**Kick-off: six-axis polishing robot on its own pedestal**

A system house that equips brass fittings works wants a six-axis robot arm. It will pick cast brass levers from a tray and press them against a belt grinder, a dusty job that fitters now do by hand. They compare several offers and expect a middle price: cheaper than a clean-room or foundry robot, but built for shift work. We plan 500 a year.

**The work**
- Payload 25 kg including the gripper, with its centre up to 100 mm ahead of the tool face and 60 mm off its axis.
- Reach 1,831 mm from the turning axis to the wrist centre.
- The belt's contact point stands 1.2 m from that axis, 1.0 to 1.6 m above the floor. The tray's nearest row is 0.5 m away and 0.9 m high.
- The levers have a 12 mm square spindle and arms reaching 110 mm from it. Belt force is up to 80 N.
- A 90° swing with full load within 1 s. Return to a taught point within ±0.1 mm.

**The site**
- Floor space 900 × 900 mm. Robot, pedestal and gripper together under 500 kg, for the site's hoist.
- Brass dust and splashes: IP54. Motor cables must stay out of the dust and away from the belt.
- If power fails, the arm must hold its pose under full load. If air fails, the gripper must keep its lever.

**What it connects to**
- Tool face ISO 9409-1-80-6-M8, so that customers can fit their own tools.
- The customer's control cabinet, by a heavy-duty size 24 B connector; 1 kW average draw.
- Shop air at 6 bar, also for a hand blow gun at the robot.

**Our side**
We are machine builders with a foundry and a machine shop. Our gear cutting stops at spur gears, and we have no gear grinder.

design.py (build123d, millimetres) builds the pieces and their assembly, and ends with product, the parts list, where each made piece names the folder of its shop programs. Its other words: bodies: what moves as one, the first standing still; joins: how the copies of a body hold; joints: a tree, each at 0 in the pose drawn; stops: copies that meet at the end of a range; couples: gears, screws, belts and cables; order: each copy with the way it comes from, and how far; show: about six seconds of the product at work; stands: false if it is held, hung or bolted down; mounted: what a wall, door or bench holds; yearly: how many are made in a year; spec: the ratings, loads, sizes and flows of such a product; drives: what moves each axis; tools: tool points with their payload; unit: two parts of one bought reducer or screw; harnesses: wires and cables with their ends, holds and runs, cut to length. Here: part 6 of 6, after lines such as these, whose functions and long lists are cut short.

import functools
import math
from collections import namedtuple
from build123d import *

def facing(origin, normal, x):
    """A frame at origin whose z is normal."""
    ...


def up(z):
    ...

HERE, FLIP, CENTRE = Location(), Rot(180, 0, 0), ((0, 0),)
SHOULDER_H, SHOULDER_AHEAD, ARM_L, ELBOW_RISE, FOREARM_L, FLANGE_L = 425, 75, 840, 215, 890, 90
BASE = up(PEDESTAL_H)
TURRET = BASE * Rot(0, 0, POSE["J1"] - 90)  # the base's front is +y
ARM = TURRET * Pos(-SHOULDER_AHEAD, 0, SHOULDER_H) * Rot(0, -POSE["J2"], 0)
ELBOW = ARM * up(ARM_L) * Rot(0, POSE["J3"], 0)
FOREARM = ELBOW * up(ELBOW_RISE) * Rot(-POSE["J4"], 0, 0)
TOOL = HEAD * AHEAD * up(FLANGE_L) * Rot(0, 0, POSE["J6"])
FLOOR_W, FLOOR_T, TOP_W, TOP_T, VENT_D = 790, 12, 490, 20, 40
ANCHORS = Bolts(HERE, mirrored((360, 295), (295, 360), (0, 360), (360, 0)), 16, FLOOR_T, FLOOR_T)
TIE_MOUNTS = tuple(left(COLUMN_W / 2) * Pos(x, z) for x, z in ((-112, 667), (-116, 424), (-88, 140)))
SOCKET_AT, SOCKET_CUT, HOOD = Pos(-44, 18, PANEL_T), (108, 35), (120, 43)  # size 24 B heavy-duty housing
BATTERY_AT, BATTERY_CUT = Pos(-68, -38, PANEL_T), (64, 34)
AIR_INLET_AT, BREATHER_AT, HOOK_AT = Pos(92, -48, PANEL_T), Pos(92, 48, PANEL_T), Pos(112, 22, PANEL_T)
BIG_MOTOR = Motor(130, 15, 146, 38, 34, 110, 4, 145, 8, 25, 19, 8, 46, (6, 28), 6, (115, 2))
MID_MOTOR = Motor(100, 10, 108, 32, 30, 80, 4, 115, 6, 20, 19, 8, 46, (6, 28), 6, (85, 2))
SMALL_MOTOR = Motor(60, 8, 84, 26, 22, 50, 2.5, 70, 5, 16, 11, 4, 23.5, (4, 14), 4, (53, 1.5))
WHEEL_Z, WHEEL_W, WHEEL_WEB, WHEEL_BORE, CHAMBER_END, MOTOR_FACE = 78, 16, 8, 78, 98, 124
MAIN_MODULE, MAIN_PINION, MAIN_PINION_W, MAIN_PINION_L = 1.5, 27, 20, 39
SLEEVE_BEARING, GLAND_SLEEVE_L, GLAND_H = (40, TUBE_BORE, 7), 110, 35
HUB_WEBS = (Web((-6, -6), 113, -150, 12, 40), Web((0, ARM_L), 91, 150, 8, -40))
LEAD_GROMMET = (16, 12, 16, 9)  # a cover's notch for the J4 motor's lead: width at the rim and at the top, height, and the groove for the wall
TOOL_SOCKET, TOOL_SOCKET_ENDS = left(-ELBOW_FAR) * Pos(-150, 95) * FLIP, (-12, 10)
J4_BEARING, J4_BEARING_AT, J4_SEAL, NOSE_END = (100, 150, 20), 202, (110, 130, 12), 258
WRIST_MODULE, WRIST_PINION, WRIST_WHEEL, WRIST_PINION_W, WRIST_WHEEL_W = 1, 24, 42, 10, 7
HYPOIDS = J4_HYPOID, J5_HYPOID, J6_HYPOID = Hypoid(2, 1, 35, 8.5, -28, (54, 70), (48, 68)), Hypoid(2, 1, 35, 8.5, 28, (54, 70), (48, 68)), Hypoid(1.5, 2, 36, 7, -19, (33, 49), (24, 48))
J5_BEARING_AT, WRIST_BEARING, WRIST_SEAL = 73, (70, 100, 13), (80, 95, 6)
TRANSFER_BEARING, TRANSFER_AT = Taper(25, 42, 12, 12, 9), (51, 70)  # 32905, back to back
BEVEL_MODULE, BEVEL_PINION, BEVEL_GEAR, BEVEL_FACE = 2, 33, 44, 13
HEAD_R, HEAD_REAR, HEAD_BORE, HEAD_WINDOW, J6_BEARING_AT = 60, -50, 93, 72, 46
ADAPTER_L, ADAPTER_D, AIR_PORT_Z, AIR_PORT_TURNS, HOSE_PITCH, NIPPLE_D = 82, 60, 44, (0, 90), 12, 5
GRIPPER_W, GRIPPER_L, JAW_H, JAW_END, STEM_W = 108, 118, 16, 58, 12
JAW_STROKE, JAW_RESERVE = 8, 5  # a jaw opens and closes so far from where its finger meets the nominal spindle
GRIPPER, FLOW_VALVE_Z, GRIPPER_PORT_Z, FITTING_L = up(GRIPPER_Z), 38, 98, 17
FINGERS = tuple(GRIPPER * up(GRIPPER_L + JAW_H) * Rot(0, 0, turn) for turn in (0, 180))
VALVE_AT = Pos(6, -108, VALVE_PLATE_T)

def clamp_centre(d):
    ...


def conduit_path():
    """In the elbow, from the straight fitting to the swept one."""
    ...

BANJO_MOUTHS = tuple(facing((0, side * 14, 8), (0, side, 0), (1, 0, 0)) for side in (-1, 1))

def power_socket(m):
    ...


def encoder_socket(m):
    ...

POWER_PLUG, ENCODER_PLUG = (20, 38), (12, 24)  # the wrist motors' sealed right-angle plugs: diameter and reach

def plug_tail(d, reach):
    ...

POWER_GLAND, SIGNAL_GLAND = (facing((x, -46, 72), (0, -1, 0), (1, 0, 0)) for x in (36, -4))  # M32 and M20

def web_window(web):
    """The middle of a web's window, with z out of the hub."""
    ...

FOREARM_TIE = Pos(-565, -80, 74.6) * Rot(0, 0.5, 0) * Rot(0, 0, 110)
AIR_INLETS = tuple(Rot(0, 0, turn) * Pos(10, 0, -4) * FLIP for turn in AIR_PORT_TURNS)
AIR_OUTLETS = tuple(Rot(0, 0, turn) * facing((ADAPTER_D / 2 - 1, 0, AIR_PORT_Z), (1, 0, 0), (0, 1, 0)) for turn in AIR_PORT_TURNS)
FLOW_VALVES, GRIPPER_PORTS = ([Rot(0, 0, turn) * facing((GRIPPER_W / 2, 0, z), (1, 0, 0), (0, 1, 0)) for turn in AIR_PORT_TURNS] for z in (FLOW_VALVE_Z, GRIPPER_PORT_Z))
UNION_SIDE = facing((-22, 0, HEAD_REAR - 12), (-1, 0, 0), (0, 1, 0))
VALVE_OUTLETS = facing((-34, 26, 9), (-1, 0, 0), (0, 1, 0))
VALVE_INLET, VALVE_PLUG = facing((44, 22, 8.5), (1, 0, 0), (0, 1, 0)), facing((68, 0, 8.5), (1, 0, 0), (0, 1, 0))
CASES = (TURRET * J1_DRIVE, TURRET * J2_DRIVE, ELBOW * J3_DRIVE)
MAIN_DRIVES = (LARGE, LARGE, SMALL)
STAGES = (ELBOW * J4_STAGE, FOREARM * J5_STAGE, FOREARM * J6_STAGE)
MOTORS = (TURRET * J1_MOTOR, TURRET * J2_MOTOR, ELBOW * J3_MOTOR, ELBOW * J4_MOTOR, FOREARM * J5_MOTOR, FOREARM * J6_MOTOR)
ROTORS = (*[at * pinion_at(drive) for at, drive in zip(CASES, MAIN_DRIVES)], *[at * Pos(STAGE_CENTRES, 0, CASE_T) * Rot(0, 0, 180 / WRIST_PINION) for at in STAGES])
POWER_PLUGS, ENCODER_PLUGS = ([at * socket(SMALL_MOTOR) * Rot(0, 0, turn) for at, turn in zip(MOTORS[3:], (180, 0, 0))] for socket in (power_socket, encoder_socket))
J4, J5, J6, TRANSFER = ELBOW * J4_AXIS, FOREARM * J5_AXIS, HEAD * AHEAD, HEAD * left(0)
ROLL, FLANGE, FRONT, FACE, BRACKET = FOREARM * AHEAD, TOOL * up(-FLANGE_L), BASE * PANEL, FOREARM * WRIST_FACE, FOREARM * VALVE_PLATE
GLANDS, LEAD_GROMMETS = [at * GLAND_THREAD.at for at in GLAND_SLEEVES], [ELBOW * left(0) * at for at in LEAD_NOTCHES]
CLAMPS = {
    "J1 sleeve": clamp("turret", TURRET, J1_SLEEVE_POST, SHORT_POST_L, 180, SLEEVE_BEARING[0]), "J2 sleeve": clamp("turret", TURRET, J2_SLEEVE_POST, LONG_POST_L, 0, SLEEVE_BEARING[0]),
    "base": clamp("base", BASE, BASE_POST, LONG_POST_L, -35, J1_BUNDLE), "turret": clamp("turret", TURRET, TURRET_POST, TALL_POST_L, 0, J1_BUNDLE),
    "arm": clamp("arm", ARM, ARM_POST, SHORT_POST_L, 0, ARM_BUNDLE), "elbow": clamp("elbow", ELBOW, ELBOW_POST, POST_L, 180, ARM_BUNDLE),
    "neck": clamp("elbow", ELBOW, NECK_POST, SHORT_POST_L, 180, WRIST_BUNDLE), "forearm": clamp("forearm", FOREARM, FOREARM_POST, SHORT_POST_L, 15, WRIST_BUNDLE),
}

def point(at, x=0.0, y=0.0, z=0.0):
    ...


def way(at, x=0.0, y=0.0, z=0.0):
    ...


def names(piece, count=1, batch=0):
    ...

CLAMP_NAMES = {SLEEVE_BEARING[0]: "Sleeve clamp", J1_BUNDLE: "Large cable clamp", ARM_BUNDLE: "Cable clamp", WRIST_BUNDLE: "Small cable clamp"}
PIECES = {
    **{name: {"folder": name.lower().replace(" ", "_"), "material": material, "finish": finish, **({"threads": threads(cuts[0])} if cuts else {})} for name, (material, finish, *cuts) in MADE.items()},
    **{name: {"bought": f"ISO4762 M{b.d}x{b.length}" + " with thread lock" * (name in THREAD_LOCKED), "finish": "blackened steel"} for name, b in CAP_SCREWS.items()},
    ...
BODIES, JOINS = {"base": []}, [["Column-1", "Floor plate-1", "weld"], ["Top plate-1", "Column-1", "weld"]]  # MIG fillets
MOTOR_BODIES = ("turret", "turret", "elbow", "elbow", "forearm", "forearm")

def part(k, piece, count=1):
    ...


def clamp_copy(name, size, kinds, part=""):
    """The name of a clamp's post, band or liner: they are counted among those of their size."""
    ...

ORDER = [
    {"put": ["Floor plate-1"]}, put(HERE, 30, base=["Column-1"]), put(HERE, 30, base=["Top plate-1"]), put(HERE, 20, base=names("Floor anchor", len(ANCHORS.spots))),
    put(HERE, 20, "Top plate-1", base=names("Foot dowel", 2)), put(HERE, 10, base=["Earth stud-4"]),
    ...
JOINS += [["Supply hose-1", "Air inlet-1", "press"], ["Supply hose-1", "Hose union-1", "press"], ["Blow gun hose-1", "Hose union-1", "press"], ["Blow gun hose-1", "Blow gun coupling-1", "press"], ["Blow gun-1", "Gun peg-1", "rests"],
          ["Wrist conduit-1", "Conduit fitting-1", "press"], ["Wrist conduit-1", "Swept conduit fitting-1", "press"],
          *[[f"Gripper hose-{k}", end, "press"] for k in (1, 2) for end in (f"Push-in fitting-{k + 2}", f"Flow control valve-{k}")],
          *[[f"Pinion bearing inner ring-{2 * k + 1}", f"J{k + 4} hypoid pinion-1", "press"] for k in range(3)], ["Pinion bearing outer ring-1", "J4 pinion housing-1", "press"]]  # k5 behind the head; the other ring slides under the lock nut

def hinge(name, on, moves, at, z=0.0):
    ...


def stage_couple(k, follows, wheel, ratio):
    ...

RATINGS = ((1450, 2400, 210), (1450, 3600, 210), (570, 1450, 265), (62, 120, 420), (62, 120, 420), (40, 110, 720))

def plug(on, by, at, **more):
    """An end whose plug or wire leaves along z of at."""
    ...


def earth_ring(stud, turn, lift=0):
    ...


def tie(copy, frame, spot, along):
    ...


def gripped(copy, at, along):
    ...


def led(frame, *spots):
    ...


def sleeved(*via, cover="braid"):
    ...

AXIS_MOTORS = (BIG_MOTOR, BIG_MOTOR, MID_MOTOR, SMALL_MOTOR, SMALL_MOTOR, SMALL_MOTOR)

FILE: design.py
MOTOR_WIRES = {BIG_MOTOR: ("M23 6", "4 mm2", 20, 0.9), MID_MOTOR: ("M17 7", "AWG14", 11, 0.7), SMALL_MOTOR: ("M12 power 6", "AWG20", 4.2, 0.3)}  # sealed plug, wire, amps, brake amps
FIRST_POWER_POLES, FIRST_SIGNAL_POLE = (1, 5, 9, 15, 19, 23), 27
ANGLED = {"J1 power": way(TURRET, x=-1), "J1 encoder": way(TURRET, x=-1), "J3 power": way(ELBOW, z=-1), "J3 encoder": way(ELBOW, z=-1)}
MOTOR_ENDS, MOTOR_LEADS, ENCODER_CABLES = {}, [], []
for k, m in enumerate(AXIS_MOTORS):
    axis, (power_plug, size, amps, brake_amps) = f"J{k + 1}", MOTOR_WIRES[m]
    power, encoder, pole = f"{axis} power", f"{axis} encoder", FIRST_SIGNAL_POLE + 6 * k
    for name, piece, by, socket in ((power, "motor brake", power_plug, power_socket(m)), (encoder, "motor encoder", "M8 6", encoder_socket(m))):
        MOTOR_ENDS[name] = plug(*part(k, piece), by, MOTORS[k] * socket, keyed="axis number on a sleeve, and length of the lead", **({"exit": ANGLED[name]} if name in ANGLED else {}))
    MOTOR_LEADS += [[f"{axis} {net}", f"socket.{FIRST_POWER_POLES[k] + n}", f"{power}.{1 + n}", f"{size} flex PTFE 600 V {colour}", load]
                    for n, (net, colour, load) in enumerate((("U", "red", amps), ("V", "white", amps), ("W", "black", amps), ("PE", "green-yellow", 0)))]
    MOTOR_LEADS += [[f"{axis} {net}", f"socket.{pole + n}", f"{power}.{5 + n}", f"AWG22 flex PTFE 600 V {colour}", brake_amps] for n, (net, colour) in enumerate((("BK+", "brown"), ("BK-", "blue")))]
    MOTOR_LEADS += [[f"{axis} {net}", f"socket.{pole + 2 + n}", f"{encoder}.{1 + n}", f"AWG24 flex PTFE 600 V {colour}", 0.15] for n, (net, colour) in enumerate((("5V", "red"), ("0V", "black")))]
    MOTOR_LEADS += [[net, f"backup.{2 * k + 1 + n}", f"{encoder}.{5 + n}", f"AWG26 flex PTFE 600 V {colour}", 0.001] for n, (net, colour) in enumerate(((f"VB{k + 1}", "orange"), ("GND", "black")))]
    ENCODER_CABLES.append({"kind": "2x0.08 screened robot cable, twisted pair", "d": 2, "from": "socket", "to": encoder,
                           "cores": [[f"{axis} {net}", str(pole + 4 + n), str(3 + n), colour, 0.02] for n, (net, colour) in enumerate((("SD+", "white"), ("SD-", "blue")))]})
for kind, size, places in (("power", POWER_PLUG, POWER_PLUGS), ("encoder", ENCODER_PLUG, ENCODER_PLUGS)):
    for k, at in enumerate(places):
        end = MOTOR_ENDS[f"J{k + 4} {kind}"]
        end.update(plug(end["on"], end["by"], at * plug_tail(*size), drawn=f"Wrist {kind} plug-{k + 1}", fitted_in_place=True))

VALVE = BRACKET * VALVE_AT
ARM_HARNESS = {
    "name": "Arm", "after": "Grommet-1",
    "ends": {
        "socket": plug("Connector panel-1", "heavy-duty 78", FRONT * SOCKET_AT * up(-8) * FLIP, drawn="Base socket-1", amps=40, fitted_in_place=True),
        "earth": earth_ring(1, -110), "arm earth": earth_ring(2, 0),
        "backup": {"board": "Battery board-1", "ref": "J2"},
        "air": plug("Air inlet-1", "fitting", FRONT * AIR_INLET_AT * up(-10) * FLIP),
        **MOTOR_ENDS,
        "valve": plug("Gripper valve-1", "M8 3", VALVE * VALVE_PLUG, fitted_in_place=True), "valve air": plug("Gripper valve-1", "fitting", VALVE * VALVE_INLET),
        "tool": plug("Tool signal socket-1", "solder", ELBOW * TOOL_SOCKET * up(TOOL_SOCKET_ENDS[0]) * FLIP, pitch=2.5),
    },
    "holds": {
        **{name: gripped(clamp_copy(name, "d", CLAMP_NAMES, " liner"), c.at * clamp_centre(c.d), (0, 1, 0)) for name, c in list(CLAMPS.items())[2:]},
        **{f"J{k} gland": gripped(f"J{k} gland-1", at * up(GLAND_H - 7.5), (0, 0, 1)) for k, at in enumerate(GLANDS, 1)},
        **{name: gripped(f"Lead grommet-{k + 1}", LEAD_GROMMETS[k] * up(LEAD_GROMMET[2] / 2), (0, 1, 0)) for k, name in enumerate(("elbow cover", "J4 cover"))},
        "valve lead": tie("Tie mount-4", FOREARM * FOREARM_TIE, (0, 0, 9), (0, 1, 0)),
    },
    "runs": [
        sleeved("socket", 190, "base"), sleeved("backup", 220, "base"), ["air", 240, "base"], ["socket", 150, *led(BASE, (-20, -180, 122)), "earth"],
        sleeved("base", 950, *led(BASE, (-122, 15, 40), (-55, 122, 42), (65, 118, 44), (112, 40, 46), (62, -8, 52), (3, 0, 110), (0, 0, 175), (0, 0, 320)), "J1 gland"),
        sleeved("J1 gland", 120, "turret"),
        sleeved("turret", 160, *led(TURRET, (10, -135, 485)), "J1 power"), sleeved("turret", 165, *led(TURRET, (25, -125, 505), (48, -90, 500)), "J1 encoder"),
        sleeved("turret", 205, *led(TURRET, (5, -135, 450), (0, -122, 390)), "J2 power"), sleeved("turret", 240, *led(TURRET, (-5, -150, 440), (-35, -155, 385)), "J2 encoder"),
        sleeved("turret", 195, *led(TURRET, (-38, -150, 465)), "J2 gland"),
        sleeved("J2 gland", 745, *led(ARM, (0, 10, 0), (0, 190, 0), (40, 232, 28)), point(ARM * web_window(HUB_WEBS[0])), *led(ARM, (128, 225, 120), (158, 225, 240)), "arm"), ["arm", 66, "arm earth"],
        sleeved("arm", 820, *led(ARM, (163, 225, 560), (135, 228, 705)), point(ARM * web_window(HUB_WEBS[1])), *led(ARM, (32, 226, 815)), *led(ELBOW, (0, 180, 0), (0, 10, 0)), "elbow"),
        sleeved("elbow", 145, *led(ELBOW, (8, -85, -115)), "J3 power"), sleeved("elbow", 165, *led(ELBOW, (-5, -80, -100), (5, -125, -105)), "J3 encoder"),
        sleeved("elbow", 130, *led(ELBOW, (-15, -40, -90)), "neck"),
        sleeved("elbow", 165, *led(ELBOW, (-20, -70, -85), (-38, -75, -55), (-30, -68, -15)), "elbow cover"), sleeved("elbow cover", 51, "J4 cover", cover="sleeve"),
        sleeved("J4 cover", 130, *led(ELBOW, (-125, -68, 78)), "J4 power", cover="sleeve"), sleeved("J4 cover", 145, *led(ELBOW, (-112, -80, 62), (-102, -125, 74)), "J4 encoder", cover="sleeve"),
        sleeved("neck", 765, *led(ELBOW, *[conduit_path() @ share for share in (0, 0.5, 1)], (-46, -2, ELBOW_RISE - 9), (-100, 0, ELBOW_RISE)),
                *led(FOREARM, (-290, -5, 0), (-350, -60, -25), (-395, -82, -72), (-442, -83, -76)), "forearm"),
        sleeved("forearm", 125, "J5 power"), sleeved("forearm", 110, "J6 power"), sleeved("forearm", 95, "J5 encoder"), sleeved("forearm", 105, "J6 encoder"),
        sleeved("forearm", 290, *led(FOREARM, (-490, -88, 20), (-520, -52, 24), (-520, -30, 24), (-525, -5, 55), (-545, -35, 92)), "valve lead"), sleeved("valve lead", 52, "valve"), ["valve lead", 88, "valve air"],
        sleeved("elbow", 345, *led(ELBOW, (-22, -55, -86), (-55, -25, -70), (-125, -20, 40), (-150, 10, 95)), "tool"),
    ],
    "wires": [*MOTOR_LEADS, ["PE", "socket.77", "arm earth.1", "AWG14 flex PTFE 600 V green-yellow", 0], ["PE", "socket.78", "earth.1", "4 mm2 flex PTFE 600 V green-yellow", 0],
              ["Valve+", "socket.63", "valve.1", "AWG24 flex PTFE 600 V brown", 0.13], ["Valve-", "socket.64", "valve.3", "AWG24 flex PTFE 600 V blue", 0.13],
              *[[f"Tool {pin}", f"socket.{64 + pin}", f"tool.{pin}", f"AWG24 flex PTFE 600 V {colour}", 0.2] for pin, colour in enumerate(("brown", "white", "blue", "black"), 1)]],
    "cables": [*ENCODER_CABLES, {"kind": "black PU hose 6x4", "d": 6, "from": "air", "to": "valve air"}],
}
BONDS = [{"name": name, "after": after, "ends": {"base": base, "stud": stud}, "runs": [["base", length, "stud"]], "wires": [["PE", "base.1", "stud.1", "6 mm2 flex green-yellow", 0]]}
         for name, after, base, stud, length in (("Panel bond", "Grommet-1", earth_ring(3, 90, 2), earth_ring(1, 0, 2), 215), ("Pedestal bond", "Base bolt-4", earth_ring(3, -90), earth_ring(4, 90), 175))]
BATTERY_LEAD = {
    "name": "Battery", "after": "Board screw-1",
    "ends": {"box": plug("Battery box-1", "lead", FRONT * BATTERY_AT * facing((31, 0, -45), (1, 0, 0), (0, 1, 0))), "board": {"board": "Battery board-1", "ref": "J1"}},
    "runs": [{"via": ["box", 120, "board"], "cover": "twisted"}],
    "wires": [["VBAT", "box.1", "board.1", "AWG24 red", 0.002], ["GND", "box.2", "board.2", "AWG24 black", 0.002]],
}
SPARE_LEAD = {
    "name": "Spare lead", "after": "Tool signal socket-1",
    "ends": {"plug": plug("Tool signal socket-1", "M12 4", ELBOW * TOOL_SOCKET * up(TOOL_SOCKET_ENDS[1]), exit=way(ELBOW, x=-1)),
             "tail": {"by": "open", "body": "elbow", "at": point(ELBOW, -325, 50, -58), "out": way(ELBOW, 1, 0, 0.3)}},
    "holds": {name: {"by": "tape", "on": "Elbow housing-1", "at": point(ELBOW, *spot), "along": way(ELBOW, *along)}
              for name, spot, along in (("belly", (-169, -28, -1), (0.64, 0, -0.77)), ("loop", (-96, 36, -85), (-0.72, 0, 0.69)))},
    "runs": [{"via": ["plug", 245, *led(ELBOW, (-238, 60, 84), (-228, -5, 62)), "belly", 255, *led(ELBOW, (-105, -38, -80), (-62, -2, -120)), "loop", 242, "tail"], "cover": "conduit 10"}],
    "cables": [{"kind": "4x0.25 robot cable", "d": 4.6, "from": "plug", "to": "tail", "amps": 0.2}],
}
WRIST_HOSES = {
    "name": "Wrist hoses", "after": "Push-in fitting-1",
    "ends": {"valve": plug("Gripper valve-1", "fitting", VALVE * VALVE_OUTLETS, pitch=HOSE_PITCH), "union": plug("Push-in fitting-1", "fitting", J6 * UNION_SIDE * up(FITTING_L), pitch=HOSE_PITCH)},
    "runs": [["valve", 660, *led(FOREARM, (-765, -60, 92), (-750, -25, 40), (-750, 20, 0), (-790, 150, 0), (-860, 170, 20)), "union"]],
    "cables": [{"kind": "red PU hose 6x4", "d": 6, "from": "valve", "to": "union"}] * 2,
}
GRIPPER_LINES = [{
    "name": f"Gripper line {k}", "after": f"Elbow fitting-{k}",
    "ends": {"valve": plug(f"Flow control valve-{k}", "fitting", TOOL * GRIPPER * valve * BANJO_MOUTHS[1]), "port": plug(f"Elbow fitting-{k}", "fitting", TOOL * GRIPPER * port * BANJO_MOUTHS[0])},
    "runs": [["valve", 32.5, "port"]],
    "cables": [{"kind": "red PU hose 6x4", "d": 6, "from": "valve", "to": "port"}],
} for k, (valve, port) in enumerate(zip(FLOW_VALVES, GRIPPER_PORTS), 1)]
CONNECTION = {
    "name": "Connection",
    "ends": {"power": plug("Base socket-1", "heavy-duty 28", FRONT * SOCKET_AT * POWER_GLAND, drawn="Connection plug-1", amps=40),
             "signal": plug("Base socket-1", "heavy-duty 50", FRONT * SOCKET_AT * SIGNAL_GLAND, drawn="Connection plug-1", amps=4),
             "air": plug("Air inlet-1", "fitting", FRONT * AIR_INLET_AT * up(18) * Rot(0, -90, 0) * up(24)),
             "cabinet": {"by": "open", "at": [-65, -FLOOR_W / 2, FLOOR_T + 16], "out": [0, 1, 0]}},
    "holds": {f"column {k + 1}": tie(f"Tie mount-{k + 1}", at, (0, 0, 20), (0, 1, 0)) for k, at in enumerate(TIE_MOUNTS)},
    "runs": [["power", 420, *led(BASE, (-35, -308, 0), (-100, -280, -55), (-120, -235, -145)), "column 1"], ["signal", 410, *led(BASE, (-65, -298, 15), (-120, -280, -35), (-135, -240, -135)), "column 1"],
             ["air", 485, *led(BASE, (0, -258, 25), (-85, -258, 12), (-128, -258, -30), (-128, -225, -150)), "column 1"],
             ["column 1", 246, "column 2", 288, "column 3", 262, [-78, -260, 42], "cabinet"]],
    "cables": [{"kind": "robot power and brake cable", "d": 20, "from": "power", "to": "cabinet", "amps": 20}, {"kind": "screened robot encoder cable", "d": 11, "from": "signal", "to": "cabinet", "amps": 1},
               {"kind": "brown PU hose 8x5", "d": 8, "from": "air", "to": "cabinet"}],
}

product = {
    "name": "Six-axis polishing robot arm on a pedestal",
    "yearly": 500,
    "pieces": PIECES,
    "bodies": BODIES,
    "joins": JOINS,
    "joints": [
        hinge("J1", "base", "turret", CASES[0], 40), hinge("J2", "turret", "arm", CASES[1], 40), hinge("J3", "arm", "elbow", CASES[2] * FLIP, -40),
        hinge("J4", "elbow", "forearm", J4, J4_BEARING_AT + 10), hinge("J5", "forearm", "head", J5 * FLIP, -J5_BEARING_AT - 6), hinge("J6", "head", "flange", J6, J6_BEARING_AT + 6),
        *[hinge(f"J{k + 1} input", MOTOR_BODIES[k], f"J{k + 1} input", CASES[k], CHAMBER_END + 5) for k in range(3)],
        *[hinge(f"J{k + 4} pinion", MOTOR_BODIES[k + 3], f"J{k + 4} pinion", STAGES[k], -5) for k in range(3)],
        *[hinge(f"J{k + 1} rotor", MOTOR_BODIES[k], f"J{k + 1} rotor", ROTORS[k], 8) for k in range(6)],
        hinge("J6 transfer", "head", "transfer", TRANSFER, TRANSFER_AT[0] + 3),
        *[{"name": body, "type": "slide", "on": "flange", "moves": body, "at": point(TOOL * at, 24, 0, -JAW_H - 10), "axis": way(TOOL * at, x=1), "range": [0, JAW_STROKE]} for body, at in zip(("jaw", "other jaw"), FINGERS)],
    ],
    "stops": [{"joint": body, "at": JAW_STROKE, "between": [f"Gripper jaw-{k + 1}", "Gripper body-1"]} for k, body in enumerate(("jaw", "other jaw"))] + [{"joint": "jaw", "at": 0, "between": ["Workpiece-1", "Finger-2"]}],
    "couples": [
        *[{"follows": f"J{k + 1} input", "drive": f"J{k + 1}", "ratio": sense * MAIN_DRIVES[k].ratio, "between": part(k, "reducer input") + part(k, "reducer carrier"), "unit": True} for k, sense in enumerate((1, -1, -1))],
        *[stage_couple(k, f"J{k + 1} input", part(k, "centre gear"), -MAIN_DRIVES[k].teeth / MAIN_PINION) for k in range(3)],
        {"follows": "J6 transfer", "drive": "J6", "ratio": -BEVEL_GEAR / BEVEL_PINION, "between": ["J6 bevel pinion-1", "J6 bevel gear-1"]},
        *[{"follows": f"J{k} pinion", "drive": drive, "ratio": sense * h.teeth / h.starts, "between": [f"J{k} hypoid pinion-1", f"J{k} ring gear-1"]}
          for k, h, drive, sense in zip((4, 5, 6), HYPOIDS, ("J4", "J5", "J6 transfer"), (-1, -1, 1))],
        *[stage_couple(k + 3, f"J{k + 4} pinion", names("Wrist gear", 1, k), -WRIST_WHEEL / WRIST_PINION) for k in range(3)],
        {"follows": "other jaw", "drive": "jaw", "ratio": 1, "between": ["Gripper jaw-2", "Gripper jaw-1"], "unit": True},
    ],
    "drives": [
        *[{"joint": f"J{k + 1}", "by": part(k, "motor stator") + part(k, "motor rotor"), "rated": rated, "peak": peak, "speed": speed, "brake": True, **({"with": "J5"} if k == 5 else {})} for k, (rated, peak, speed) in enumerate(RATINGS)],
        {"joint": "jaw", "by": ["Gripper body-1", "Gripper jaw-1"], "rated": 1500, "peak": 1750, "speed": 80},
    ],
    "tools": [{"on": "Tool flange-1", "at": point(TOOL), "payload_kg": 25}],
    "harnesses": [ARM_HARNESS, *BONDS, BATTERY_LEAD, SPARE_LEAD, WRIST_HOSES, *GRIPPER_LINES, CONNECTION],
    "order": ORDER,
    "show": [
        {"move": {"J1": -100, "J2": -14, "J3": 8, "J5": 40}, "seconds": 1.4},
        {"move": {"J2": 16, "J3": 42, "J4": 45, "J5": 22, "J6": 90}, "seconds": 1},
        {"move": {"J1": -112, "J4": -45, "J5": 80, "J6": -120}, "seconds": 1.2},
        {"move": {"J1": -92, "J2": 22, "J3": 36, "J4": 30, "J5": 35, "J6": 200}, "seconds": 1.2},
        {"move": {"J1": 0, "J2": 0, "J3": 0, "J4": 0, "J5": 0, "J6": 0}, "seconds": 1.5},
        {"move": {"jaw": JAW_STROKE}, "seconds": 0.3},
        {"move": {"jaw": 0}, "seconds": 0.3},
    ],
    "stands": False,
    "mounted": ["Floor plate-1", *names("Floor anchor", len(ANCHORS.spots))],
    "spec": {
        "grams": 250000 + 184000 + 6500,  # the arm's 250 kg, with the pedestal and the tool as drawn
        "watts": 1000,  # mean
        "ip": 54,
        "flows": [{"of": "air", "bar": 6, "in": point(TOOL * inlet, z=-4), "out": point(TOOL * outlet, z=2), "bore": 2} for inlet, outlet in zip(AIR_INLETS, AIR_OUTLETS)],
    },
}
